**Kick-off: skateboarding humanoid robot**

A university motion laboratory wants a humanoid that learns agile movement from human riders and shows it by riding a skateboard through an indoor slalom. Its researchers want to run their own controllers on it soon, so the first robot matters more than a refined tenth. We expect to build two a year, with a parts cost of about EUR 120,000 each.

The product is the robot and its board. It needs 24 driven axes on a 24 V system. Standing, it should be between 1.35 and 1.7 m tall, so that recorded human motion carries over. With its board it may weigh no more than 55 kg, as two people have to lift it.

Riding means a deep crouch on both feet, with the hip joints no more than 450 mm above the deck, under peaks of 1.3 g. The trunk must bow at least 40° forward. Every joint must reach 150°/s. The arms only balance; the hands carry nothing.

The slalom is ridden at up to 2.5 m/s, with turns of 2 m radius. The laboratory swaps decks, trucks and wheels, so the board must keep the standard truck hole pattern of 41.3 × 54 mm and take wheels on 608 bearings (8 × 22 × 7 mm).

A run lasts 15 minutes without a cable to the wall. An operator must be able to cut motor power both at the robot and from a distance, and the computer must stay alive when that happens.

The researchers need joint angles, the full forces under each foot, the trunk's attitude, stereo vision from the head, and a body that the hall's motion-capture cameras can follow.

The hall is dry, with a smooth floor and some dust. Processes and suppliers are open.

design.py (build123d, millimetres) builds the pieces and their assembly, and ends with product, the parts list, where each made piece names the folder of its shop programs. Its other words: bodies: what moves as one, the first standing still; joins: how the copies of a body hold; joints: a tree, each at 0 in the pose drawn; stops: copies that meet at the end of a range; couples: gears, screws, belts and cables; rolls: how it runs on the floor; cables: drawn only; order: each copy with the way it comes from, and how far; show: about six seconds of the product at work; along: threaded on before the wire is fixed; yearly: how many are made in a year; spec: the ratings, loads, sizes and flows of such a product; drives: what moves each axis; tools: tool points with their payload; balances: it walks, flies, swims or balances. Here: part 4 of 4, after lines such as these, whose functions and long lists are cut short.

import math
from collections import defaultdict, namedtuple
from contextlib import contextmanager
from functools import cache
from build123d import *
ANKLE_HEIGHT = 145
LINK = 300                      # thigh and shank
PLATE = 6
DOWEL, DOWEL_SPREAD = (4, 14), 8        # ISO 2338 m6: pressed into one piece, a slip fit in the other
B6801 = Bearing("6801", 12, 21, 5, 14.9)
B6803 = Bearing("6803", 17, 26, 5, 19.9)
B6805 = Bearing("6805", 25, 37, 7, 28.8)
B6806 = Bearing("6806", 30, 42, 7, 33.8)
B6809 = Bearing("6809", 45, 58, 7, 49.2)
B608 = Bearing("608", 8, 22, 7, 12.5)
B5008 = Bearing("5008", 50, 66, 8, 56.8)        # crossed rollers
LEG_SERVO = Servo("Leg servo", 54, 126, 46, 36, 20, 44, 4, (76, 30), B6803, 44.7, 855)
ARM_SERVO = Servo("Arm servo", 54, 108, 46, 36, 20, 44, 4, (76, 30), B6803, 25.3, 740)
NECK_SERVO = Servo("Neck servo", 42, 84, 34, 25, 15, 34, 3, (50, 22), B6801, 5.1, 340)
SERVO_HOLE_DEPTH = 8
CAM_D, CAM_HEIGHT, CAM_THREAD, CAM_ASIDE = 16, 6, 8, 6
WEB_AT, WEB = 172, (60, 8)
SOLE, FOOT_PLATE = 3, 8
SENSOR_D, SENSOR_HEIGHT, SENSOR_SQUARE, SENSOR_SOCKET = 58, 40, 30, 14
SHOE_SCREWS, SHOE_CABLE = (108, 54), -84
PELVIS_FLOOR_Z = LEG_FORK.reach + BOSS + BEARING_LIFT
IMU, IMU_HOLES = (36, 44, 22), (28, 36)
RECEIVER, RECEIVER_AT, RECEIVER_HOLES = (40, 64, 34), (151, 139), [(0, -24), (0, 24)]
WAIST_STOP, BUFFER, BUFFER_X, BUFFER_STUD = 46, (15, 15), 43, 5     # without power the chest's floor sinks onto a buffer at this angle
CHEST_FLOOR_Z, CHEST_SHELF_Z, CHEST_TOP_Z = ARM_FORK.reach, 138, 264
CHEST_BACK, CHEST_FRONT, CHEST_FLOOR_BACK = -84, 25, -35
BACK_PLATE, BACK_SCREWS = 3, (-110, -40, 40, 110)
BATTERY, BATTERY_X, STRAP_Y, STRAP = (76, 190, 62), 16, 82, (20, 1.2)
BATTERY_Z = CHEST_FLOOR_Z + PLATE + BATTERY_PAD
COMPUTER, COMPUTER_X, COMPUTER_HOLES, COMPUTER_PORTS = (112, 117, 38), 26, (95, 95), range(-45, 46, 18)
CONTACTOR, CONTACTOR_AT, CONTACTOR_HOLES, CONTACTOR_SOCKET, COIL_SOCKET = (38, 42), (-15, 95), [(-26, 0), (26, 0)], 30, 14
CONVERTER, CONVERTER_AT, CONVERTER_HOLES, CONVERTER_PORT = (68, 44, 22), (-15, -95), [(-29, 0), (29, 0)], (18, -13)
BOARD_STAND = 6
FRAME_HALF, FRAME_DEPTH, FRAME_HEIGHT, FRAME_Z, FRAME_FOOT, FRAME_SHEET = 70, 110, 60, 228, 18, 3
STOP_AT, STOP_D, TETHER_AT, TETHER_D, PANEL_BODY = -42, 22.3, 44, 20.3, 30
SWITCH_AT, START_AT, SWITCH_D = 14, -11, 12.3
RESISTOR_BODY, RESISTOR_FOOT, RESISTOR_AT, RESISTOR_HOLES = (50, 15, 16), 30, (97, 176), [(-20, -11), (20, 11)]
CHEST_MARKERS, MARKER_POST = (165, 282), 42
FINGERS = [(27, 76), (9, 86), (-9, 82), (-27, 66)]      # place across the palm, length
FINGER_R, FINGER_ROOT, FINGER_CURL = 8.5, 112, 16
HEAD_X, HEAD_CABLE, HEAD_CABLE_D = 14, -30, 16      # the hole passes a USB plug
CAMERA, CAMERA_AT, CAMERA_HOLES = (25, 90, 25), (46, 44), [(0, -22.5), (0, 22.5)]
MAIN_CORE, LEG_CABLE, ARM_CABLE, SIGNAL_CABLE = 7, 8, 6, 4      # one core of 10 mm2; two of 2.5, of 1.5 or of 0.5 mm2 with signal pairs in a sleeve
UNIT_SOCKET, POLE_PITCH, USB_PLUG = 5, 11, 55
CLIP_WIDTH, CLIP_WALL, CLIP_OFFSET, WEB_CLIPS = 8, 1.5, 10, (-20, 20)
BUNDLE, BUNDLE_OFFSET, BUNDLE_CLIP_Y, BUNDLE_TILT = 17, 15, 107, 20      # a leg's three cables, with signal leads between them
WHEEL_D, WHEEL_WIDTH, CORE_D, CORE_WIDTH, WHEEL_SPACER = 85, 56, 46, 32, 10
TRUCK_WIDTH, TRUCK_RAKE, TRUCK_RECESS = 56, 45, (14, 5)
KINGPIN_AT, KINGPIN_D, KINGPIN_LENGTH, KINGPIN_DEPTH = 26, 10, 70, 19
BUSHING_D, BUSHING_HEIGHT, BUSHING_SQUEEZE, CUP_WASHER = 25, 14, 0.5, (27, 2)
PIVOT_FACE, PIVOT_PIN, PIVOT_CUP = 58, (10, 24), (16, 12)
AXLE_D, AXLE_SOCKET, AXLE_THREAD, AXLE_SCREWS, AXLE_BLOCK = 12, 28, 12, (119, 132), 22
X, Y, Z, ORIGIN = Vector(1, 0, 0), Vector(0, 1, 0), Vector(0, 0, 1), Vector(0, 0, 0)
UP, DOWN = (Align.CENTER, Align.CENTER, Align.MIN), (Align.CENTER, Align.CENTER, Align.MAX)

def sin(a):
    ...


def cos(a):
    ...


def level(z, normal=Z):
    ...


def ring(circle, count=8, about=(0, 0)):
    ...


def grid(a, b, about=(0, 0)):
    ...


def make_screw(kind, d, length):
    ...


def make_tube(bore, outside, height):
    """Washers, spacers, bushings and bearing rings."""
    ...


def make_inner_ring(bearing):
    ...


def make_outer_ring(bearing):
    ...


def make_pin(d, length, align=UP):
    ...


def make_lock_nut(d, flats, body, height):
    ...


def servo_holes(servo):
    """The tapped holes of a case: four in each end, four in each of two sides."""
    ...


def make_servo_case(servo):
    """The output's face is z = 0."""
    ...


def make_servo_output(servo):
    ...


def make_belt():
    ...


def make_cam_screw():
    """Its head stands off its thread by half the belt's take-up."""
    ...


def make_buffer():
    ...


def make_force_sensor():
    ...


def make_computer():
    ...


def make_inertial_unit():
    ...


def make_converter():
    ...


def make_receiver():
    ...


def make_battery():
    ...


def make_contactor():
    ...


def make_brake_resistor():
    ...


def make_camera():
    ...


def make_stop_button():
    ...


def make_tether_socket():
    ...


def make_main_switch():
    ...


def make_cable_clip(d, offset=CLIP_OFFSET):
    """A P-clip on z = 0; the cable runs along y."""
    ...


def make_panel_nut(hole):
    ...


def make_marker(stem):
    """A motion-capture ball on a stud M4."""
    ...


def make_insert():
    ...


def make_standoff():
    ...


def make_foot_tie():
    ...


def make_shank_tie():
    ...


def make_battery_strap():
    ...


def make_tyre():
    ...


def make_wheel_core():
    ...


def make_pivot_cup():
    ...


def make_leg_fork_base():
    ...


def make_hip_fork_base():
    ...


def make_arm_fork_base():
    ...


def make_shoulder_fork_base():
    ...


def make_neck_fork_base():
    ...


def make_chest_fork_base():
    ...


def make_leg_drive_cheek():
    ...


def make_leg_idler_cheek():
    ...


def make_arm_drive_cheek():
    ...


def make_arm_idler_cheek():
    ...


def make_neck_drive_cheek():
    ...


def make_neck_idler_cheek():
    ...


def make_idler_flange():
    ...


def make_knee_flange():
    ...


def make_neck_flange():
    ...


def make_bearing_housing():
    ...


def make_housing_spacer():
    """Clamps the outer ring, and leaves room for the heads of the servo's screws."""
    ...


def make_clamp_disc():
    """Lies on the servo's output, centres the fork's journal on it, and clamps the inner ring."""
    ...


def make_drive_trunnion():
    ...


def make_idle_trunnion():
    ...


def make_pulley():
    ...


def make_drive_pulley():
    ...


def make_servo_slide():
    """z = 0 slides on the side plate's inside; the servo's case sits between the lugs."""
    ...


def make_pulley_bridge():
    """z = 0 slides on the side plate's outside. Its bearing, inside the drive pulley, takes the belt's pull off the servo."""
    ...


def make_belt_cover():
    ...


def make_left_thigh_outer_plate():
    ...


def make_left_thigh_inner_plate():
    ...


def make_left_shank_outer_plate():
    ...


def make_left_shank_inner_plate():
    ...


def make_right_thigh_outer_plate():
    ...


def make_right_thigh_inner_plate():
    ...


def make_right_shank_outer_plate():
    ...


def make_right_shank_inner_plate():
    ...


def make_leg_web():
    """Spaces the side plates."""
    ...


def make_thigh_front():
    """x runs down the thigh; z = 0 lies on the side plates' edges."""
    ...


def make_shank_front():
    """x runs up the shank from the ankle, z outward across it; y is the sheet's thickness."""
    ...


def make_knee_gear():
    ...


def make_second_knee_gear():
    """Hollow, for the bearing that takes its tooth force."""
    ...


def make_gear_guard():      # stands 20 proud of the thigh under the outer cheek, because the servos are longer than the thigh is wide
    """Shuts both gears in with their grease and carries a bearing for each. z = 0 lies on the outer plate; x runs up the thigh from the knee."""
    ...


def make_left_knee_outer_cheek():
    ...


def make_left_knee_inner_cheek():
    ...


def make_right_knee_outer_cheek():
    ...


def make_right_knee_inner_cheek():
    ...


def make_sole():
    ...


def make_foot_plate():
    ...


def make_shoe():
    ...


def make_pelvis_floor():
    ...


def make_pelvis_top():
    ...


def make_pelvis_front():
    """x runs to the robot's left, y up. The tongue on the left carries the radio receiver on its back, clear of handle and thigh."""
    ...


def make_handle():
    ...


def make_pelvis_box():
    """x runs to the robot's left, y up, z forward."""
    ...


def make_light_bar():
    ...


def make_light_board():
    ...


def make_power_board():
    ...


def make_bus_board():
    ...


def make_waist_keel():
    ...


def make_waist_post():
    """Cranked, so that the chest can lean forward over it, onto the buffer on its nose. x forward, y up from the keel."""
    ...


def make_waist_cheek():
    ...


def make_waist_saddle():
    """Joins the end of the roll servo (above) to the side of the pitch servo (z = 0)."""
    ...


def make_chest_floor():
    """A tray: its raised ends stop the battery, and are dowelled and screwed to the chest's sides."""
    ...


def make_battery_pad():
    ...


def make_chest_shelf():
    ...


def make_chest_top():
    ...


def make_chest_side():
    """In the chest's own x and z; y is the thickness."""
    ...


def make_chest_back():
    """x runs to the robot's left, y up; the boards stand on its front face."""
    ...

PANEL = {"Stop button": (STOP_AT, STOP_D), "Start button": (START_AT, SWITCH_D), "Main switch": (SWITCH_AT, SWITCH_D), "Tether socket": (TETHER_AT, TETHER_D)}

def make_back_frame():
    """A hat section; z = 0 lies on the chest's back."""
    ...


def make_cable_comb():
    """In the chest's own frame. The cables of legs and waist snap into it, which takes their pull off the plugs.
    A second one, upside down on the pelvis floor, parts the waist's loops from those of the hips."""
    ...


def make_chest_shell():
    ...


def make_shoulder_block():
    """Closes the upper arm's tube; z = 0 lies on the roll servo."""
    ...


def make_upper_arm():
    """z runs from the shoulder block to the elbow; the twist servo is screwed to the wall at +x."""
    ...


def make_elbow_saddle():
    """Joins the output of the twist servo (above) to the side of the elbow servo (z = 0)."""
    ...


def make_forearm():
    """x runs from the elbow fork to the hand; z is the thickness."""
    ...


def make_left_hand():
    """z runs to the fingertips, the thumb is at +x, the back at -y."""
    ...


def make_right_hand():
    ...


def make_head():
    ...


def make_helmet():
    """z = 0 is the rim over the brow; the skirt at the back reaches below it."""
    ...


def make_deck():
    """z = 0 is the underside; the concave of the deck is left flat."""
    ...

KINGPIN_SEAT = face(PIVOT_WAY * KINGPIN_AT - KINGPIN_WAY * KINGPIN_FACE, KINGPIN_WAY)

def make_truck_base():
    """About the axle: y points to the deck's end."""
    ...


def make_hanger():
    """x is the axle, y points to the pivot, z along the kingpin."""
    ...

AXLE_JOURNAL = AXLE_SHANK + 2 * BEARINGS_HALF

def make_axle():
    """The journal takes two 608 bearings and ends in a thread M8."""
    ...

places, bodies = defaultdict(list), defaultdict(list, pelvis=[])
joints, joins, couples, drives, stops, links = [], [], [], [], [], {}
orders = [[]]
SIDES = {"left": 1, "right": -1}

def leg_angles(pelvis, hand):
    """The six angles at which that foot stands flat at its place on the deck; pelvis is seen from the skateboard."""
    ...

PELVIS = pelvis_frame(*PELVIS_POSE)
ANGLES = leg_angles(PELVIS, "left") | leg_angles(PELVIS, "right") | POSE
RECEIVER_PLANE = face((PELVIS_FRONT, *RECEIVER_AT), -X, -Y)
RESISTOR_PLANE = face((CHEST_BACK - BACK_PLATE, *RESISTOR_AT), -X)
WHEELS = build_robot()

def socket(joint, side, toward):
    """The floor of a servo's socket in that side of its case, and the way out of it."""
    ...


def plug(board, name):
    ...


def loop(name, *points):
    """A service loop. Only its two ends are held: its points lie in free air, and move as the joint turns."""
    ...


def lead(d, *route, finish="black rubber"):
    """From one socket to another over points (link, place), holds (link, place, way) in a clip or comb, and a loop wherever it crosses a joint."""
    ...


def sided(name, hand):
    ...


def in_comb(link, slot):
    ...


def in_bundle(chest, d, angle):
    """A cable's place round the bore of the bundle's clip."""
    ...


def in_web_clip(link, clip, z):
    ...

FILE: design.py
def leg_leads(hand):
    chest, cross, pelvis = (sided(name, hand) for name in ("chest", "waist cross", "pelvis"))
    fork, hip, thigh, shank, ankle, foot = (links[f"{hand} {part}"] for part in ("hip fork", "hip cross", "thigh", "shank", "ankle cross", "foot"))
    at = lambda joint, side, toward: socket(f"{hand} {joint}", side, toward)
    yaw, pitch, knee, lower, roll = at("hip yaw", -X, -Y), at("hip pitch", -X, Z), at("knee", -X, -Z), at("ankle pitch", -X, -Z), at("ankle roll", Z, -Y)
    sensor = (foot, (UNIT_SOCKET - SENSOR_D / 2, 0, SOLE + FOOT_PLATE + SENSOR_SOCKET - ANKLE_HEIGHT), -X)
    return [
        lead(LEG_CABLE, plug("Power board", f"{hand} hip"), (chest, (-109, 16, 153)), in_comb(chest, 4), (chest, (-107, 22, 104)), (chest, (-47, 65, 87)),
             in_bundle(chest, LEG_CABLE, 300), loop("waist, hip lead", (chest, (-24, 80, -17)), (cross, (-109, 39, -46)), (pelvis, (-98, 86, 209))), yaw),
        lead(LEG_CABLE, yaw, (pelvis, (-56, 74, 172)), in_comb(pelvis, 0), loop("hip, short", (fork, (-62, -24, -81))), pitch),
        lead(LEG_CABLE, pitch, loop("hip pitch", (thigh, (-33, -27, -95)), (hip, (14, 99, -52)), (hip, (-20, 24, -85))), at("hip roll", -Z, -Y)),
        lead(LEG_CABLE, plug("Power board", f"{hand} knee"), (chest, (-110, 50, 153)), in_comb(chest, 6), (chest, (-110, 59, 108)), (chest, (-58, 77, 95)),
             in_bundle(chest, LEG_CABLE, 60), loop("waist, knee lead", (chest, (-4, 119, 4)), (cross, (-15, 96, -51)), (pelvis, (-109, 102, 248))),
             in_comb(pelvis, 2), loop("hip, long", (fork, (-64, -29, -118))),
             in_web_clip(thigh, 0, -WEB_AT), (thigh, (-45, -13, -231)), (thigh, (-55, -24, -278)), knee),
        lead(LEG_CABLE, knee, (thigh, (-53, -38, -268)), at("knee second", -X, -Z)),
        lead(LEG_CABLE, plug("Power board", f"{hand} ankle"), (chest, (-116, 32, 191)), in_comb(chest, 5), (chest, (-111, 40, 109)), (chest, (-76, 62, 95)),
             in_bundle(chest, LEG_CABLE, 180), loop("waist, ankle lead", (chest, (-3, 104, -13)), (cross, (-24, 71, -56)), (pelvis, (-109, 97, 230))),
             in_comb(pelvis, 1), loop("hip, long", (fork, (-81, -18, -98))),
             in_web_clip(thigh, 1, -WEB_AT), loop("knee", (thigh, (-39, 49, -291)), (thigh, (-38, 0, -313)), (shank, (-5, -30, -58))),
             in_web_clip(shank, 1, WEB_AT - LINK), (shank, (-47, -19, -188)), lower),
        lead(LEG_CABLE, lower, loop("ankle pitch", (shank, (-36, -26, -210)), (shank, (-31, 50, -288)), (ankle, (-61, 13, 58)), (ankle, (-8, -30, 77))), roll),
        lead(SIGNAL_CABLE, roll, loop("ankle roll", (ankle, (12, -3, 67)), (ankle, (-47, 7, 62)), (foot, (-81, 0, 1)), (foot, (-79, 0, -46)),
                                      (foot, (SHOE_CABLE, 0, -97)), (foot, (-64, -2, -116))), sensor),
    ]


def arm_leads(hand):
    """Both arms have the same loops; they lie differently, as the arms do."""
    chest, (fork, upper, elbow) = sided("chest", hand), (links[f"{hand} {part}"] for part in ("shoulder fork", "upper arm", "elbow block"))
    at = lambda joint, side, toward: socket(f"{hand} {joint}", side, toward)
    roll, twist = at("shoulder roll", -Y, -Z), at("arm twist", -Y, -X)
    clipped = (chest, (CHEST_BACK - BACK_PLATE - CLIP_WALL - ARM_CABLE / 2, BACK_SCREWS[-1], CHEST_SHELF_Z + PLATE / 2 + CLIP_OFFSET), Y)
    if hand == "left":
        shoulder_loop = loop("shoulder", (chest, (-91, 160, 197)), (chest, (-79, 261, 244)), (fork, (-18, -14, -68)))
        elbow_loop = loop("arm twist", (upper, (-1, -53, -148)), (elbow, (-5, -75, 24)), (elbow, (-58, -21, -4)))
    else:
        shoulder_loop = loop("shoulder", (chest, (-95, 132, 162)), (chest, (-154, 146, 309)), (upper, (19, -41, -7)))
        elbow_loop = loop("arm twist", (upper, (-2, -43, -122)), (upper, (58, -90, -164)), (elbow, (-53, 2, 27)))
    return [
        lead(ARM_CABLE, plug("Power board", "neck"), (chest, (-34, 14, 236)), (chest, (-24, 14, 277)), (chest, (-45, 31, 305)), (chest, (-52, 56, 287)), at("shoulder pitch", Z, -X)),
        lead(ARM_CABLE, plug("Power board", f"{hand} arm"), (chest, (-113, 60, 172)), clipped, shoulder_loop, roll),
        lead(ARM_CABLE, roll, (upper, (25, -53, -27)), (upper, (-1, -55, -104)), twist),
        lead(ARM_CABLE, twist, elbow_loop, at("elbow", -X, Z)),
    ]


def trunk_leads():
    chest, pelvis, cross, head = (links[name] for name in ("chest", "pelvis", "waist cross", "head"))
    shelf, board = CHEST_SHELF_Z + PLATE, lambda name: plug("Power board", name)
    panel = lambda piece: (chest, (CHEST_BACK - BACK_PLATE - FRAME_DEPTH + PANEL_BODY, PANEL[piece][0], FRAME_Z), X)
    port = lambda n: (chest, (COMPUTER_X - COMPUTER[0] / 2 + UNIT_SOCKET, COMPUTER_PORTS[n], shelf + COMPUTER[2] / 2), -X)
    battery = lambda way: (chest, (BATTERY_X - BATTERY[0] / 2 + UNIT_SOCKET, way * POLE_PITCH / 2, BATTERY_Z + BATTERY[2] / 2), -X)
    contactor = lambda way, z: (chest, (CONTACTOR_AT[0] - CONTACTOR[0] / 2 + UNIT_SOCKET, CONTACTOR_AT[1] + way * POLE_PITCH / 2, shelf + z), -X)
    converter = lambda way: (chest, (CONVERTER_AT[0] + way * CONVERTER_PORT[0], CONVERTER_AT[1] + CONVERTER_PORT[1], shelf + CONVERTER[2] - UNIT_SOCKET), Z)
    resistor = (chest, RESISTOR_PLANE.from_local_coords((UNIT_SOCKET - RESISTOR_BODY[0] / 2, 0, RESISTOR_BODY[2] / 2 + 1)), -Y)
    receiver = (pelvis, RECEIVER_PLANE.from_local_coords((0, RECEIVER[1] / 2 - UNIT_SOCKET, RECEIVER[2] / 2)), Z)
    waist, neck = socket("waist roll", -Z, Y), socket("neck yaw", -X, -Y)
    bundled = lambda hand, angle: in_bundle(sided("chest", hand), SIGNAL_CABLE, angle)
    return [
        lead(MAIN_CORE, battery(1), (chest, (-50, 29, 103)), (chest, (-42, 69, 129)), (chest, (-41, 78, 167)), board("battery plus")),
        lead(MAIN_CORE, battery(-1), (chest, (-48, 11, 105)), (chest, (-46, 53, 126)), (chest, (-50, 64, 157)), board("battery minus")),
        lead(MAIN_CORE, contactor(-1, CONTACTOR_SOCKET), board("contactor in")),
        lead(MAIN_CORE, contactor(1, CONTACTOR_SOCKET), board("contactor out")),
        lead(SIGNAL_CABLE, contactor(0, COIL_SOCKET), board("coil")),
        lead(ARM_CABLE, panel("Tether socket"), board("tether")),
        lead(ARM_CABLE, panel("Main switch"), board("switch")),
        lead(SIGNAL_CABLE, panel("Stop button"), board("stop")),
        lead(SIGNAL_CABLE, panel("Start button"), board("start")),
        lead(ARM_CABLE, board("brake"), (chest, (-126, 48, 230)), (chest, (-112, 23, 189)), resistor),
        lead(ARM_CABLE, board("converter"), (chest, (-48, -67, 183)), (chest, (-34, -94, 185)), converter(-1)),
        lead(SIGNAL_CABLE, converter(1), (chest, (3, -90, 182)), (chest, (-15, -53, 193)), (chest, (-43, -32, 180)), port(1)),
        lead(SIGNAL_CABLE, plug("Bus board", "USB"), (chest, plug("Bus board", "USB")[1] + X * USB_PLUG, X), (chest, (-6, -50, 186)), (chest, (-24, -30, 193)), (chest, (-46, -48, 183)), port(0)),
        lead(SIGNAL_CABLE, plug("Bus board", "buses"), (chest, (-52, -76, 178)), board("buses")),
        lead(SIGNAL_CABLE, plug("Bus board", "light"), (chest, (-54, -111, 145)), bundled("right", 0),
             loop("waist, light lead", (chest, (8, -83, 8)), (cross, (27, -73, -36)), (pelvis, (-11, -54, 270)), (pelvis, (4, -44, 233))), plug("Light board", "bus")),
        lead(SIGNAL_CABLE, board("radio"), (chest, (-57, 116, 155)), bundled("left", 120),
             loop("waist, radio lead", (chest, (5, 123, -4)), (cross, (21, 60, -38)), (pelvis, (30, 139, 222))), receiver),
        lead(SIGNAL_CABLE, port(4), (chest, (-50, 14, 149)), bundled("right", 240),
             loop("waist, inertial lead", (chest, (-43, -87, 41)), (cross, (9, -72, -43)), (pelvis, (-43, -58, 266))),
             (pelvis, (UNIT_SOCKET - IMU[0] / 2, 0, PELVIS_FLOOR_Z + PLATE + IMU[2] / 2), -X)),
        lead(SIGNAL_CABLE, port(3), loop("neck, camera lead", (chest, (-58, -16, 213)), (chest, (-69, 24, 237)), (head, (-27, 6, -16)), (head, (HEAD_CABLE, 0, 24)), (head, (-6, -1, 49))),
             (head, (CAMERA_AT[0] - CAMERA[0] / 2 + UNIT_SOCKET, 0, CAMERA_AT[1] + CAMERA[2] / 2), -X)),
        lead(LEG_CABLE, board("waist"), (chest, (-114, 0, 167)), in_comb(chest, 3), loop("waist pitch", (chest, (-113, 8, 100)), (chest, (0, 87, -16)), (cross, (-22, 44, -74))), waist),
        lead(LEG_CABLE, waist, (cross, (-37, -14, -66)), socket("waist pitch", -Z, -X)),
        lead(ARM_CABLE, board("neck"), neck),
        lead(ARM_CABLE, neck, loop("neck", (chest, (-55, 22, 233))), socket("neck pitch", -X, -Z)),
    ]


# Rails
#   pack    22.2 V 18 Ah battery with 80 A fuse, protection and thermistor -> two cores of 10 mm2, bolted to the power board; the controller limits the draw to 60 A
#   tether  lithium charger, 4 A up to 25.2 V and then ending -> socket -> 5 A fuse -> diodes -> pack; the socket is dead without it
#   logic   pack -> 10 A fuse -> main switch -> converter, 12 V 8 A -> computer -> USB 5 V: camera, inertial unit, bus board and light board
#   stop    main switch -> 2 A fuse -> stop button -> radio receiver's contact -> self-holding relay -> contactor's coil (0.2 A); logic stays powered.
#           Only the start button pulls the relay in, and only while the computer enables it, which it does not if the motor rail stays live after a stop.
#   motor   pack -> 3.3 ohm until the rail has 76 %, then the contactor (10 mm2) -> ten fused plugs; above 27.2 V a chopper switches in the brake resistor, 410 W
# Each servo holds its own driver and both encoders, and has no brake. Two thin-wall cores and an RS-485 pair share one sleeve.
# A chain is spliced behind each plug, so that a socket carries its own servo's current only:
#   hip     (each side) 25 A fuse, 2.5 mm2: hip yaw 5.5 A, hip pitch 9.3 A, hip roll 9.3 A                   bus 1 right, bus 2 left
#   knee    (each side) 20 A fuse, 2.5 mm2: two knee servos, 9.3 A each                                      bus 1 right, bus 2 left
#   ankle   (each side) 20 A fuse, 2.5 mm2: ankle pitch, ankle roll, 9.3 A each                              bus 1 right, bus 2 left
#           and 1 A fuse, a pair of 0.25 mm2 in the same sleeve: force sensor
#   arm     (each side) 20 A fuse, 1.5 mm2: shoulder roll, arm twist, elbow, 5.5 A each                      bus 3 right, bus 4 left
#   waist   20 A fuse, 2.5 mm2: waist roll, waist pitch, 9.3 A each                                          bus 3
#   neck    15 A fuse, 1.5 mm2: neck yaw and pitch, 1.5 A each; both shoulder pitch servos, 5.5 A each       bus 4
cables = [*trunk_leads(), *[cable for hand in SIDES for cable in leg_leads(hand) + arm_leads(hand)]]

def show():
    steps, count, axles = [{"light": True, "seconds": 0.2}], 32, Pos(0, 0, WHEEL_D / 2)
    for k in range(1, count + 1):
        swell, phase = sin(180 * k / count), 720 * k / count
        weave, heading = swell * sin(phase), swell * cos(phase)
        lean = -10 * weave
        board = Pos(95 * weave + 35 * swell, 30 * heading, 0) * axles * Rot(Z=-20 * heading) * Rot(Y=lean) * axles.inverse()
        legs = leg_angles(board.inverse() * PELVIS, "left") | leg_angles(board.inverse() * PELVIS, "right")
        steer = math.degrees(math.atan2(sin(lean), cos(lean) * cos(TRUCK_RAKE)))
        move = {joint: angle - ANGLES[joint] for joint, angle in legs.items()} | {
            "front steering": -steer, "rear steering": steer, "waist roll": 14 * heading, "waist pitch": 14 * swell - 20 * weave, "neck yaw": 55 * swell, "neck pitch": 16 * weave,
            "right shoulder pitch": -65 * swell + 40 * weave, "right shoulder roll": 28 * swell + 22 * heading, "right arm twist": 45 * weave, "right elbow": -35 * swell + 30 * heading,
            "left shoulder pitch": -45 * weave, "left shoulder roll": 25 * swell - 25 * heading, "left arm twist": -75 * swell, "left elbow": 45 * swell + 35 * weave}
        steps.append({"move": {joint: round(angle, 2) for joint, angle in move.items()} | {"roll": 40 * k}, "seconds": 0.2, "steady": True})
    return steps


# ================================================================ pieces
def copies(name, piece):
    return [place * piece for place in places[name]]


def tapped(plane, spots, d, depth, male=False, pitch=None):
    return [{"male": male, "d": d, "pitch": pitch or {3: 0.5, 4: 0.7, 6: 1, 8: 1.25}[d], "from": plane.from_local_coords((*spot, 0)), "to": plane.from_local_coords((*spot, -depth))} for spot in spots]


# Sharp edges of plates are broken by 0.3 mm before anodising.
ALUMINIUM, SHEET_ALUMINIUM, NYLON = "aluminium 6061-T6", "aluminium 5052-H32", "PA12"
BLACK, BRIGHT, BLACK_NYLON, WHITE_NYLON = "black anodised", "aluminium", "#1b1c1f plastic", "#f2f3f5 paint"
MADE = {
    (ALUMINIUM, BLACK): ["Leg fork base", "Arm fork base", "Neck fork base", "Chest fork base", "Leg drive cheek", "Leg idler cheek", "Arm drive cheek", "Arm idler cheek",
                         "Neck drive cheek", "Neck idler cheek", "Drive trunnion", "Idle trunnion", "Leg web", "Foot plate",
                         "Hip fork base", "Shoulder fork base", "Bearing housing", "Clamp disc", "Servo slide", "Pulley bridge", "Gear guard",
                         *[f"{hand} {piece}" for hand in ("Left", "Right") for piece in ("thigh outer plate", "thigh inner plate", "shank outer plate", "shank inner plate", "knee outer cheek", "knee inner cheek")],
                         "Pelvis floor", "Pelvis top", "Pelvis front", "Waist keel", "Waist post", "Waist cheek", "Waist saddle",
                         "Chest floor", "Chest shelf", "Chest top", "Chest side", "Chest back", "Shoulder block", "Upper arm", "Elbow saddle", "Forearm", "Hanger", "Neck flange", "Idler flange"],
    (ALUMINIUM, BRIGHT): ["Bright idler flange", "Knee flange", "Pulley", "Drive pulley"],
    (ALUMINIUM, "dark grey anodised"): ["Truck base"],
    (SHEET_ALUMINIUM, BLACK): ["Thigh front", "Shank front", "Housing spacer"],
    (SHEET_ALUMINIUM, BRIGHT): ["Back frame"],
    ("stainless steel 304", "stainless steel"): ["Handle"],
    ("alloy steel 42CrMo4", "blackened steel"): ["Knee gear", "Second knee gear"],
    ("alloy steel 42CrMo4", "zinc steel"): ["Axle"],
    (NYLON, BLACK_NYLON): ["Belt cover", "Cable comb", "Shoe", "Pelvis box", "Left hand", "Right hand", "Head"],
    (NYLON, WHITE_NYLON): ["Chest shell", "Helmet"],
    ("rubber", "black rubber"): ["Sole", "Battery pad"],
    ("acrylic", "#3cc8ff plastic"): ["Light bar"],
    ("plywood", "maple"): ["Deck"],
    ("FR4", "black plastic"): ["Light board", "Power board", "Bus board"],
}
# Screws in metal are set with medium thread locker.
SCREWS = {"Cap screw M3x12": ("ISO4762", 3, 12), "Cap screw M3x20": ("ISO4762", 3, 20), "Cap screw M4x40": ("ISO4762", 4, 40), "Axle screw": ("ISO4762", 5, 20),
          "Cap screw M3x30": ("ISO4762", 3, 30), "Cap screw M3x35": ("ISO4762", 3, 35), "Button screw M4x16": ("ISO7380", 4, 16),
          "Button screw M3x6": ("ISO7380", 3, 6), "Button screw M3x8": ("ISO7380", 3, 8), "Button screw M3x12": ("ISO7380", 3, 12), "Button screw M4x8": ("ISO7380", 4, 8),
          "Button screw M4x12": ("ISO7380", 4, 12), "Bright screw M4x12": ("ISO7380", 4, 12), "Button screw M5x14": ("ISO7380", 5, 14), "Button screw M5x16": ("ISO7380", 5, 16),
          "Countersunk screw M4x10": ("ISO10642", 4, 10), "Countersunk screw M4x12": ("ISO10642", 4, 12), "Countersunk screw M4x14": ("ISO10642", 4, 14), "Countersunk screw M5x20": ("ISO10642", 5, 20)}
SERVO_NAMES = {LEG_SERVO: "servo actuator 24 V 200 W, 54 x 54 x 126, cycloidal 502:1, with driver and two encoders",
               ARM_SERVO: "servo actuator 24 V 100 W, 54 x 54 x 108, cycloidal 502:1, with driver and two encoders",
               NECK_SERVO: "servo actuator 24 V 20 W, 42 x 42 x 84, cycloidal 304:1, with driver and two encoders"}


def unit(name, finish, material, grams, threads=None):
    return {"bought": name, "finish": finish, "material": material, "grams": grams, **({"threads": threads} if threads else {})}


def piece_list():
    under, black = level(0, -Z), "#17181a plastic"
    pieces = {name: {"folder": name.lower().replace(" ", "_"), "material": material, "finish": finish} for (material, finish), names in MADE.items() for name in names}
    pieces["Bright idler flange"]["folder"] = "idler_flange"
    pieces["Helmet"]["inside"] = BLACK_NYLON
    pieces["Truck base"]["threads"] = tapped(KINGPIN_SEAT, [(0, 0)], KINGPIN_D, KINGPIN_DEPTH + 2, pitch=1.5)
    pieces["Axle"]["threads"] = tapped(level(AXLE_JOURNAL + AXLE_THREAD), [(0, 0)], 8, AXLE_THREAD, True, 1.25)
    for name, (standard, d, length) in SCREWS.items():
        pieces[name] = {"bought": f"{standard} M{d}x{length}", "finish": "stainless steel" if name.startswith(("Bright", "Axle")) else "blackened steel"}
    for servo, name in SERVO_NAMES.items():
        output = round(0.12 * servo.grams)
        pieces[f"{servo.name} case"] = unit(name, BLACK, "aluminium", servo.grams - output, [t for plane, spots in servo_holes(servo) for t in tapped(plane, spots, servo.screw, SERVO_HOLE_DEPTH)])
        pieces[f"{servo.name} output"] = unit(name, "steel", "steel", output, tapped(Plane.XY, ring(servo.circle), 3, SERVO_HOLE_DEPTH))
    for bearing in (B6801, B6803, B6805, B608):
        pieces |= {f"Bearing {bearing.size} {which} ring": {"bought": f"BEARING {bearing.size}"} for which in ("inner", "outer")}
    for bearing, kind, grams in ((B6806, "sealed ball bearing ", (10, 16)), (B6809, "sealed ball bearing ", (15, 25)), (B5008, "sealed crossed-roller bearing RA", (35, 45))):
        name = f"{kind}{bearing.size}, {bearing.bore} x {bearing.outside} x {bearing.width}"
        pieces |= {f"Bearing {bearing.size} {which} ring": unit(name, "steel", "steel", mass) for which, mass in zip(("inner", "outer"), grams)}
    wheel, stud = "longboard wheel 85 x 56, urethane on a nylon core", tapped(Plane.XY, [(0, 0)], 4, 4, True)
    return pieces | {
        "Toothed belt": unit("toothed belt 416-8M-20, glass cord", "black rubber", "rubber", 46),
        "Cam screw": unit("eccentric cam screw M8, throw 1 mm, hexagon socket", "blackened steel", "steel", 10, tapped(Plane.XY, [(0, 0)], CAM_THREAD, PLATE, True)),
        "Buffer": unit("stop buffer 15 x 15 on a stud M4, urethane rubber 90A", "black rubber", "rubber", 6, tapped(Plane.XY, [(0, 0)], 4, BUFFER_STUD, True)),
        "Force sensor": unit("six-axis force-torque sensor 58 mm, 2000 N, 120 N m, 24 V, RS-485", "stainless steel", "stainless steel", 380,
                             tapped(level(SENSOR_HEIGHT), ring(LEG_SERVO.circle), 3, SERVO_HOLE_DEPTH) + tapped(under, grid(SENSOR_SQUARE, SENSOR_SQUARE), 4, SERVO_HOLE_DEPTH)),
        "Battery": unit("lithium battery pack 22.2 V 18 Ah, with 80 A fuse, protection board, thermistor and XT90 socket", "#23262b plastic", "plastic", 2000),
        "Computer": unit("mini computer 12 V 40 W with fan", "dark grey plastic", "aluminium", 550, tapped(under, grid(*COMPUTER_HOLES), 3, SERVO_HOLE_DEPTH)),
        "Converter": unit("DC-DC converter 24 V to 12 V 8 A", "aluminium", "aluminium", 110, tapped(under, CONVERTER_HOLES, 3, SERVO_HOLE_DEPTH)),
        "Contactor": unit("DC contactor 100 A, coil 24 V 0.2 A", black, "plastic", 130),
        "Inertial unit": unit("inertial measurement unit, USB 5 V", "dark grey plastic", "aluminium", 35, tapped(under, grid(*IMU_HOLES), 3, SERVO_HOLE_DEPTH)),
        "Radio stop receiver": unit("radio stop receiver 24 V, relay contact 2 A", black, "plastic", 60, tapped(under, RECEIVER_HOLES, 3, SERVO_HOLE_DEPTH)),
        "Stereo camera": unit("stereo camera, USB 5 V", black, "aluminium", 72, tapped(under, CAMERA_HOLES, 3, SERVO_HOLE_DEPTH)),
        "Stop button": unit("emergency stop button 22 mm, 24 V 3 A, normally closed", "#c0281e plastic", "plastic", 40, tapped(Plane.XY, [(0, 0)], STOP_D - 0.3, 14, True, 1)),
        "Stop button nut": unit("panel nut M22 x 1", black, "plastic", 3, tapped(level(5), [(0, 0)], STOP_D - 0.3, 5, False, 1)),
        "Main switch": unit("latching push switch 12 mm, 24 V 10 A", "stainless steel", "stainless steel", 15, tapped(Plane.XY, [(0, 0)], SWITCH_D - 0.3, 14, True, 1)),
        "Main switch nut": unit("panel nut M12 x 1", "nickel", "brass", 3, tapped(level(5), [(0, 0)], SWITCH_D - 0.3, 5, False, 1)),
        "Start button": unit("momentary push button 12 mm, 24 V 2 A, normally open", "stainless steel", "stainless steel", 15, tapped(Plane.XY, [(0, 0)], SWITCH_D - 0.3, 14, True, 1)),
        "Start button nut": unit("panel nut M12 x 1", "nickel", "brass", 3, tapped(level(5), [(0, 0)], SWITCH_D - 0.3, 5, False, 1)),
        "Brake resistor": unit("aluminium-housed resistor 1.8 ohm 50 W, ten times that for 1 s", "aluminium", "aluminium", 32),
        "Cable clip 8": unit("P-clip for an 8 mm cable", black, "PA6", 1),
        "Cable clip 6": unit("P-clip for a 6 mm cable", black, "PA6", 1),
        "Cable clip 17": unit("P-clip for a 17 mm bundle", black, "PA6", 2),
        "Dowel": {"bought": f"ISO2338 {DOWEL[0]}x{DOWEL[1]}"},
        "Tether socket": unit("circular panel socket M20, 24 V 10 A, female power and data contacts", "nickel", "brass", 35, tapped(Plane.XY, [(0, 0)], TETHER_D - 0.3, 14, True, 1)),
        "Tether socket nut": unit("panel nut M20 x 1", "nickel", "brass", 8, tapped(level(5), [(0, 0)], TETHER_D - 0.3, 5, False, 1)),
        "Marker": unit("reflective marker ball 18 mm on a stud M4", "#c9ccd0 plastic", "plastic", 4, stud),
        "Long marker": unit("reflective marker ball 18 mm on a post M4", "#e4e6e8 plastic", "plastic", 6, stud),
        "Standoff": unit("hexagon spacer M3 x 6, male and female", "brass", "brass", 1, tapped(Plane.XY, [(0, 0)], 3, BACK_PLATE, True) + tapped(level(BOARD_STAND), [(0, 0)], 3, 5)),
        "Insert": {"bought": "INSERT M4x6"},
        "Tapping screw": {"bought": "TAPPING 2.9x9.5", "finish": "blackened steel"},
        "Foot tie": unit("cable tie 7.6 mm, loop strength 530 N", "white plastic", "PA6", 4),
        "Shank tie": unit("cable tie 4.6 mm, long", "#c9ccd0 plastic", "PA6", 2),
        "Battery strap": unit("hook-and-loop strap 20 mm", "black fabric", "fabric", 6),
        "Tyre": unit(wheel, "#6cc3ea plastic", "polyurethane", 205),
        "Wheel core": unit(wheel, "#6fbf4f plastic", "PA6", 40),
        "Wheel spacer": unit("skate bearing spacer 8 x 10", "steel", "steel", 4),
        "Speed washer": unit("skate speed washer 8 x 12 x 1", "steel", "steel", 0.5),
        "Axle nut": {"bought": "ISO7040 M8", "finish": "blackened steel"},
        "Kingpin": {"bought": f"ROD M{KINGPIN_D}x{KINGPIN_LENGTH}"},
        "Kingpin nut": {"bought": "ISO7040 M10"},
        "Cup washer": unit("truck washer 10 x 27 x 2", "zinc steel", "steel", 8),
        "Bushing": unit("truck bushing 25 x 14.5, urethane rubber 90A", "black rubber", "rubber", 7),
        "Pivot cup": unit("truck pivot cup 16 x 12, urethane rubber 95A", "black rubber", "rubber", 2),
        "Pivot pin": {"bought": "ISO2338 10x24"},
    }


if __name__ == "__main__":
    assembly = Compound(children=[
        *copies("Leg fork base", make_leg_fork_base()),  # Leg fork base
        *copies("Arm fork base", make_arm_fork_base()),  # Arm fork base
        *copies("Neck fork base", make_neck_fork_base()),  # Neck fork base
        *copies("Chest fork base", make_chest_fork_base()),  # Chest fork base
        *copies("Hip fork base", make_hip_fork_base()),  # Hip fork base
        *copies("Shoulder fork base", make_shoulder_fork_base()),  # Shoulder fork base
        *copies("Bearing housing", make_bearing_housing()),  # Bearing housing
        *copies("Housing spacer", make_housing_spacer()),  # Housing spacer
        *copies("Clamp disc", make_clamp_disc()),  # Clamp disc
        *copies("Leg drive cheek", make_leg_drive_cheek()),  # Leg drive cheek
        *copies("Leg idler cheek", make_leg_idler_cheek()),  # Leg idler cheek
        *copies("Arm drive cheek", make_arm_drive_cheek()),  # Arm drive cheek
        *copies("Arm idler cheek", make_arm_idler_cheek()),  # Arm idler cheek
        *copies("Neck drive cheek", make_neck_drive_cheek()),  # Neck drive cheek
        *copies("Neck idler cheek", make_neck_idler_cheek()),  # Neck idler cheek
        *copies("Drive trunnion", make_drive_trunnion()),  # Drive trunnion
        *copies("Idle trunnion", make_idle_trunnion()),  # Idle trunnion
        *copies("Leg web", make_leg_web()),  # Leg web
        *copies("Foot plate", make_foot_plate()),  # Foot plate
        *copies("Left thigh outer plate", make_left_thigh_outer_plate()),  # Left thigh outer plate
        *copies("Left thigh inner plate", make_left_thigh_inner_plate()),  # Left thigh inner plate
        *copies("Left shank outer plate", make_left_shank_outer_plate()),  # Left shank outer plate
        *copies("Left shank inner plate", make_left_shank_inner_plate()),  # Left shank inner plate
        *copies("Left knee outer cheek", make_left_knee_outer_cheek()),  # Left knee outer cheek
        *copies("Left knee inner cheek", make_left_knee_inner_cheek()),  # Left knee inner cheek
        *copies("Right thigh outer plate", make_right_thigh_outer_plate()),  # Right thigh outer plate
        *copies("Right thigh inner plate", make_right_thigh_inner_plate()),  # Right thigh inner plate
        *copies("Right shank outer plate", make_right_shank_outer_plate()),  # Right shank outer plate
        *copies("Right shank inner plate", make_right_shank_inner_plate()),  # Right shank inner plate
        *copies("Right knee outer cheek", make_right_knee_outer_cheek()),  # Right knee outer cheek
        *copies("Right knee inner cheek", make_right_knee_inner_cheek()),  # Right knee inner cheek
        *copies("Pelvis floor", make_pelvis_floor()),  # Pelvis floor
        *copies("Pelvis top", make_pelvis_top()),  # Pelvis top
        *copies("Pelvis front", make_pelvis_front()),  # Pelvis front
        *copies("Waist keel", make_waist_keel()),  # Waist keel
        *copies("Waist post", make_waist_post()),  # Waist post
        *copies("Waist cheek", make_waist_cheek()),  # Waist cheek
        *copies("Waist saddle", make_waist_saddle()),  # Waist saddle
        *copies("Chest floor", make_chest_floor()),  # Chest floor
        *copies("Chest shelf", make_chest_shelf()),  # Chest shelf
        *copies("Chest top", make_chest_top()),  # Chest top
        *copies("Chest side", make_chest_side()),  # Chest side
        *copies("Chest back", make_chest_back()),  # Chest back
        *copies("Shoulder block", make_shoulder_block()),  # Shoulder block
        *copies("Upper arm", make_upper_arm()),  # Upper arm
        *copies("Elbow saddle", make_elbow_saddle()),  # Elbow saddle
        *copies("Forearm", make_forearm()),  # Forearm
        *copies("Hanger", make_hanger()),  # Hanger
        *copies("Neck flange", make_neck_flange()),  # Neck flange
        *copies("Idler flange", make_idler_flange()),  # Idler flange
        *copies("Bright idler flange", make_idler_flange()),  # Bright idler flange
        *copies("Knee flange", make_knee_flange()),  # Knee flange
        *copies("Pulley", make_pulley()),  # Pulley
        *copies("Drive pulley", make_drive_pulley()),  # Drive pulley
        *copies("Servo slide", make_servo_slide()),  # Servo slide
        *copies("Pulley bridge", make_pulley_bridge()),  # Pulley bridge
        *copies("Truck base", make_truck_base()),  # Truck base
        *copies("Thigh front", make_thigh_front()),  # Thigh front
        *copies("Shank front", make_shank_front()),  # Shank front
        *copies("Back frame", make_back_frame()),  # Back frame
        *copies("Handle", make_handle()),  # Handle
        *copies("Knee gear", make_knee_gear()),  # Knee gear
        *copies("Second knee gear", make_second_knee_gear()),  # Second knee gear
        *copies("Axle", make_axle()),  # Axle
        *copies("Belt cover", make_belt_cover()),  # Belt cover
        *copies("Gear guard", make_gear_guard()),  # Gear guard
        *copies("Cable comb", make_cable_comb()),  # Cable comb
        *copies("Shoe", make_shoe()),  # Shoe
        *copies("Pelvis box", make_pelvis_box()),  # Pelvis box
        *copies("Left hand", make_left_hand()),  # Left hand
        *copies("Right hand", make_right_hand()),  # Right hand
        *copies("Head", make_head()),  # Head
        *copies("Chest shell", make_chest_shell()),  # Chest shell
        *copies("Helmet", make_helmet()),  # Helmet
        *copies("Sole", make_sole()),  # Sole
        *copies("Battery pad", make_battery_pad()),  # Battery pad
        *copies("Light bar", make_light_bar()),  # Light bar
        *copies("Deck", make_deck()),  # Deck
        *copies("Light board", make_light_board()),  # Light board
        *copies("Power board", make_power_board()),  # Power board
        *copies("Bus board", make_bus_board()),  # Bus board
        *copies("Cap screw M3x12", make_screw(*SCREWS["Cap screw M3x12"])),  # Cap screw M3x12
        *copies("Cap screw M3x20", make_screw(*SCREWS["Cap screw M3x20"])),  # Cap screw M3x20
        *copies("Cap screw M3x30", make_screw(*SCREWS["Cap screw M3x30"])),  # Cap screw M3x30
        *copies("Cap screw M3x35", make_screw(*SCREWS["Cap screw M3x35"])),  # Cap screw M3x35
        *copies("Cap screw M4x40", make_screw(*SCREWS["Cap screw M4x40"])),  # Cap screw M4x40
        *copies("Axle screw", make_screw(*SCREWS["Axle screw"])),  # Axle screw
        *copies("Button screw M3x6", make_screw(*SCREWS["Button screw M3x6"])),  # Button screw M3x6
        *copies("Button screw M3x8", make_screw(*SCREWS["Button screw M3x8"])),  # Button screw M3x8
        *copies("Button screw M3x12", make_screw(*SCREWS["Button screw M3x12"])),  # Button screw M3x12
        *copies("Button screw M4x8", make_screw(*SCREWS["Button screw M4x8"])),  # Button screw M4x8
        *copies("Button screw M4x12", make_screw(*SCREWS["Button screw M4x12"])),  # Button screw M4x12
        *copies("Button screw M4x16", make_screw(*SCREWS["Button screw M4x16"])),  # Button screw M4x16
        *copies("Bright screw M4x12", make_screw(*SCREWS["Bright screw M4x12"])),  # Bright screw M4x12
        *copies("Button screw M5x14", make_screw(*SCREWS["Button screw M5x14"])),  # Button screw M5x14
        *copies("Button screw M5x16", make_screw(*SCREWS["Button screw M5x16"])),  # Button screw M5x16
        *copies("Countersunk screw M4x10", make_screw(*SCREWS["Countersunk screw M4x10"])),  # Countersunk screw M4x10
        *copies("Countersunk screw M4x12", make_screw(*SCREWS["Countersunk screw M4x12"])),  # Countersunk screw M4x12
        *copies("Countersunk screw M4x14", make_screw(*SCREWS["Countersunk screw M4x14"])),  # Countersunk screw M4x14
        *copies("Countersunk screw M5x20", make_screw(*SCREWS["Countersunk screw M5x20"])),  # Countersunk screw M5x20
        *copies("Leg servo case", make_servo_case(LEG_SERVO)),  # Leg servo case
        *copies("Leg servo output", make_servo_output(LEG_SERVO)),  # Leg servo output
        *copies("Arm servo case", make_servo_case(ARM_SERVO)),  # Arm servo case
        *copies("Arm servo output", make_servo_output(ARM_SERVO)),  # Arm servo output
        *copies("Neck servo case", make_servo_case(NECK_SERVO)),  # Neck servo case
        *copies("Neck servo output", make_servo_output(NECK_SERVO)),  # Neck servo output
        *copies("Bearing 6801 inner ring", make_inner_ring(B6801)),  # Bearing 6801 inner ring
        *copies("Bearing 6801 outer ring", make_outer_ring(B6801)),  # Bearing 6801 outer ring
        *copies("Bearing 6803 inner ring", make_inner_ring(B6803)),  # Bearing 6803 inner ring
        *copies("Bearing 6803 outer ring", make_outer_ring(B6803)),  # Bearing 6803 outer ring
        *copies("Bearing 6805 inner ring", make_inner_ring(B6805)),  # Bearing 6805 inner ring
        *copies("Bearing 6805 outer ring", make_outer_ring(B6805)),  # Bearing 6805 outer ring
        *copies("Bearing 608 inner ring", make_inner_ring(B608)),  # Bearing 608 inner ring
        *copies("Bearing 608 outer ring", make_outer_ring(B608)),  # Bearing 608 outer ring
        *copies("Bearing 6809 inner ring", make_inner_ring(B6809)),  # Bearing 6809 inner ring
        *copies("Bearing 6809 outer ring", make_outer_ring(B6809)),  # Bearing 6809 outer ring
        *copies("Bearing 6806 inner ring", make_inner_ring(B6806)),  # Bearing 6806 inner ring
        *copies("Bearing 6806 outer ring", make_outer_ring(B6806)),  # Bearing 6806 outer ring
        *copies("Bearing 5008 inner ring", make_inner_ring(B5008)),  # Bearing 5008 inner ring
        *copies("Bearing 5008 outer ring", make_outer_ring(B5008)),  # Bearing 5008 outer ring
        *copies("Cam screw", make_cam_screw()),  # Cam screw
        *copies("Buffer", make_buffer()),  # Buffer
        *copies("Toothed belt", make_belt()),  # Toothed belt
        *copies("Force sensor", make_force_sensor()),  # Force sensor
        *copies("Battery", make_battery()),  # Battery
        *copies("Computer", make_computer()),  # Computer
        *copies("Converter", make_converter()),  # Converter
        *copies("Contactor", make_contactor()),  # Contactor
        *copies("Inertial unit", make_inertial_unit()),  # Inertial unit
        *copies("Radio stop receiver", make_receiver()),  # Radio stop receiver
        *copies("Stereo camera", make_camera()),  # Stereo camera
        *copies("Stop button", make_stop_button()),  # Stop button
        *copies("Stop button nut", make_panel_nut(STOP_D)),  # Stop button nut
        *copies("Main switch", make_main_switch()),  # Main switch
        *copies("Main switch nut", make_panel_nut(SWITCH_D)),  # Main switch nut
        *copies("Start button", make_main_switch()),  # Start button
        *copies("Start button nut", make_panel_nut(SWITCH_D)),  # Start button nut
        *copies("Brake resistor", make_brake_resistor()),  # Brake resistor
        *copies("Cable clip 8", make_cable_clip(LEG_CABLE)),  # Cable clip 8
        *copies("Cable clip 6", make_cable_clip(ARM_CABLE)),  # Cable clip 6
        *copies("Cable clip 17", make_cable_clip(BUNDLE, BUNDLE_OFFSET)),  # Cable clip 17
        *copies("Dowel", make_pin(*DOWEL)),  # Dowel
        *copies("Tether socket", make_tether_socket()),  # Tether socket
        *copies("Tether socket nut", make_panel_nut(TETHER_D)),  # Tether socket nut
        *copies("Marker", make_marker(8)),  # Marker
        *copies("Long marker", make_marker(MARKER_POST)),  # Long marker
        *copies("Standoff", make_standoff()),  # Standoff
        *copies("Insert", make_insert()),  # Insert
        *copies("Tapping screw", make_screw("TAPPING", 2.9, 9.5)),  # Tapping screw
        *copies("Foot tie", make_foot_tie()),  # Foot tie
        *copies("Shank tie", make_shank_tie()),  # Shank tie
        *copies("Battery strap", make_battery_strap()),  # Battery strap
        *copies("Tyre", make_tyre()),  # Tyre
        *copies("Wheel core", make_wheel_core()),  # Wheel core
        *copies("Wheel spacer", make_tube(8.1, 11.5, WHEEL_SPACER)),  # Wheel spacer
        *copies("Speed washer", make_tube(8.1, 12, 1)),  # Speed washer
        *copies("Axle nut", make_lock_nut(8, 13, 6.8, 9.2)),  # Axle nut
        *copies("Kingpin", make_pin(KINGPIN_D, KINGPIN_LENGTH, DOWN)),  # Kingpin
        *copies("Kingpin nut", make_lock_nut(10, 16, 8.4, 11.4)),  # Kingpin nut
        *copies("Cup washer", make_tube(KINGPIN_D + 0.2, *CUP_WASHER)),  # Cup washer
        *copies("Bushing", make_tube(KINGPIN_D + 0.1, BUSHING_D, BUSHING_HEIGHT + BUSHING_SQUEEZE)),  # Bushing
        *copies("Pivot cup", make_pivot_cup()),  # Pivot cup
        *copies("Pivot pin", make_pin(*PIVOT_PIN)),  # Pivot pin
    ])

product = {
    "name": "Skateboarding research humanoid",
    "yearly": 2,
    "pieces": piece_list(),
    "bodies": dict(bodies),
    "joins": joins,
    "joints": joints,      # each range is that of one axis alone; the controller keeps combined moves, the other leg and the deck clear
    "stops": stops,
    "couples": couples,
    # The controller holds each servo to its continuous torque, so peak is given as rated.
    # Riding at 1.35 g asks 60 N m of a knee and 22 N m at most of hip or ankle; a free leg held level asks 35 N m of its hip.
    # The skateboard stays on the floor: the right hip can't hold it out on a level leg (76 N m).
    "drives": drives,
    "tools": [{"on": f"{hand}-1", "at": (places[hand][0] * Pos(0, 0, FINGER_ROOT + max(length for _, length in FINGERS))).position, "payload_kg": 0}
              for hand in ("Left hand", "Right hand")],     # the hands only balance, and carry nothing
    "balances": True,
    "rolls": {"along": [0, 1, 0], "wheels": WHEELS},
    "cables": cables,
    "order": orders[0],
    "show": show(),
    "spec": {"grams": 45000, "volts": 24},
}
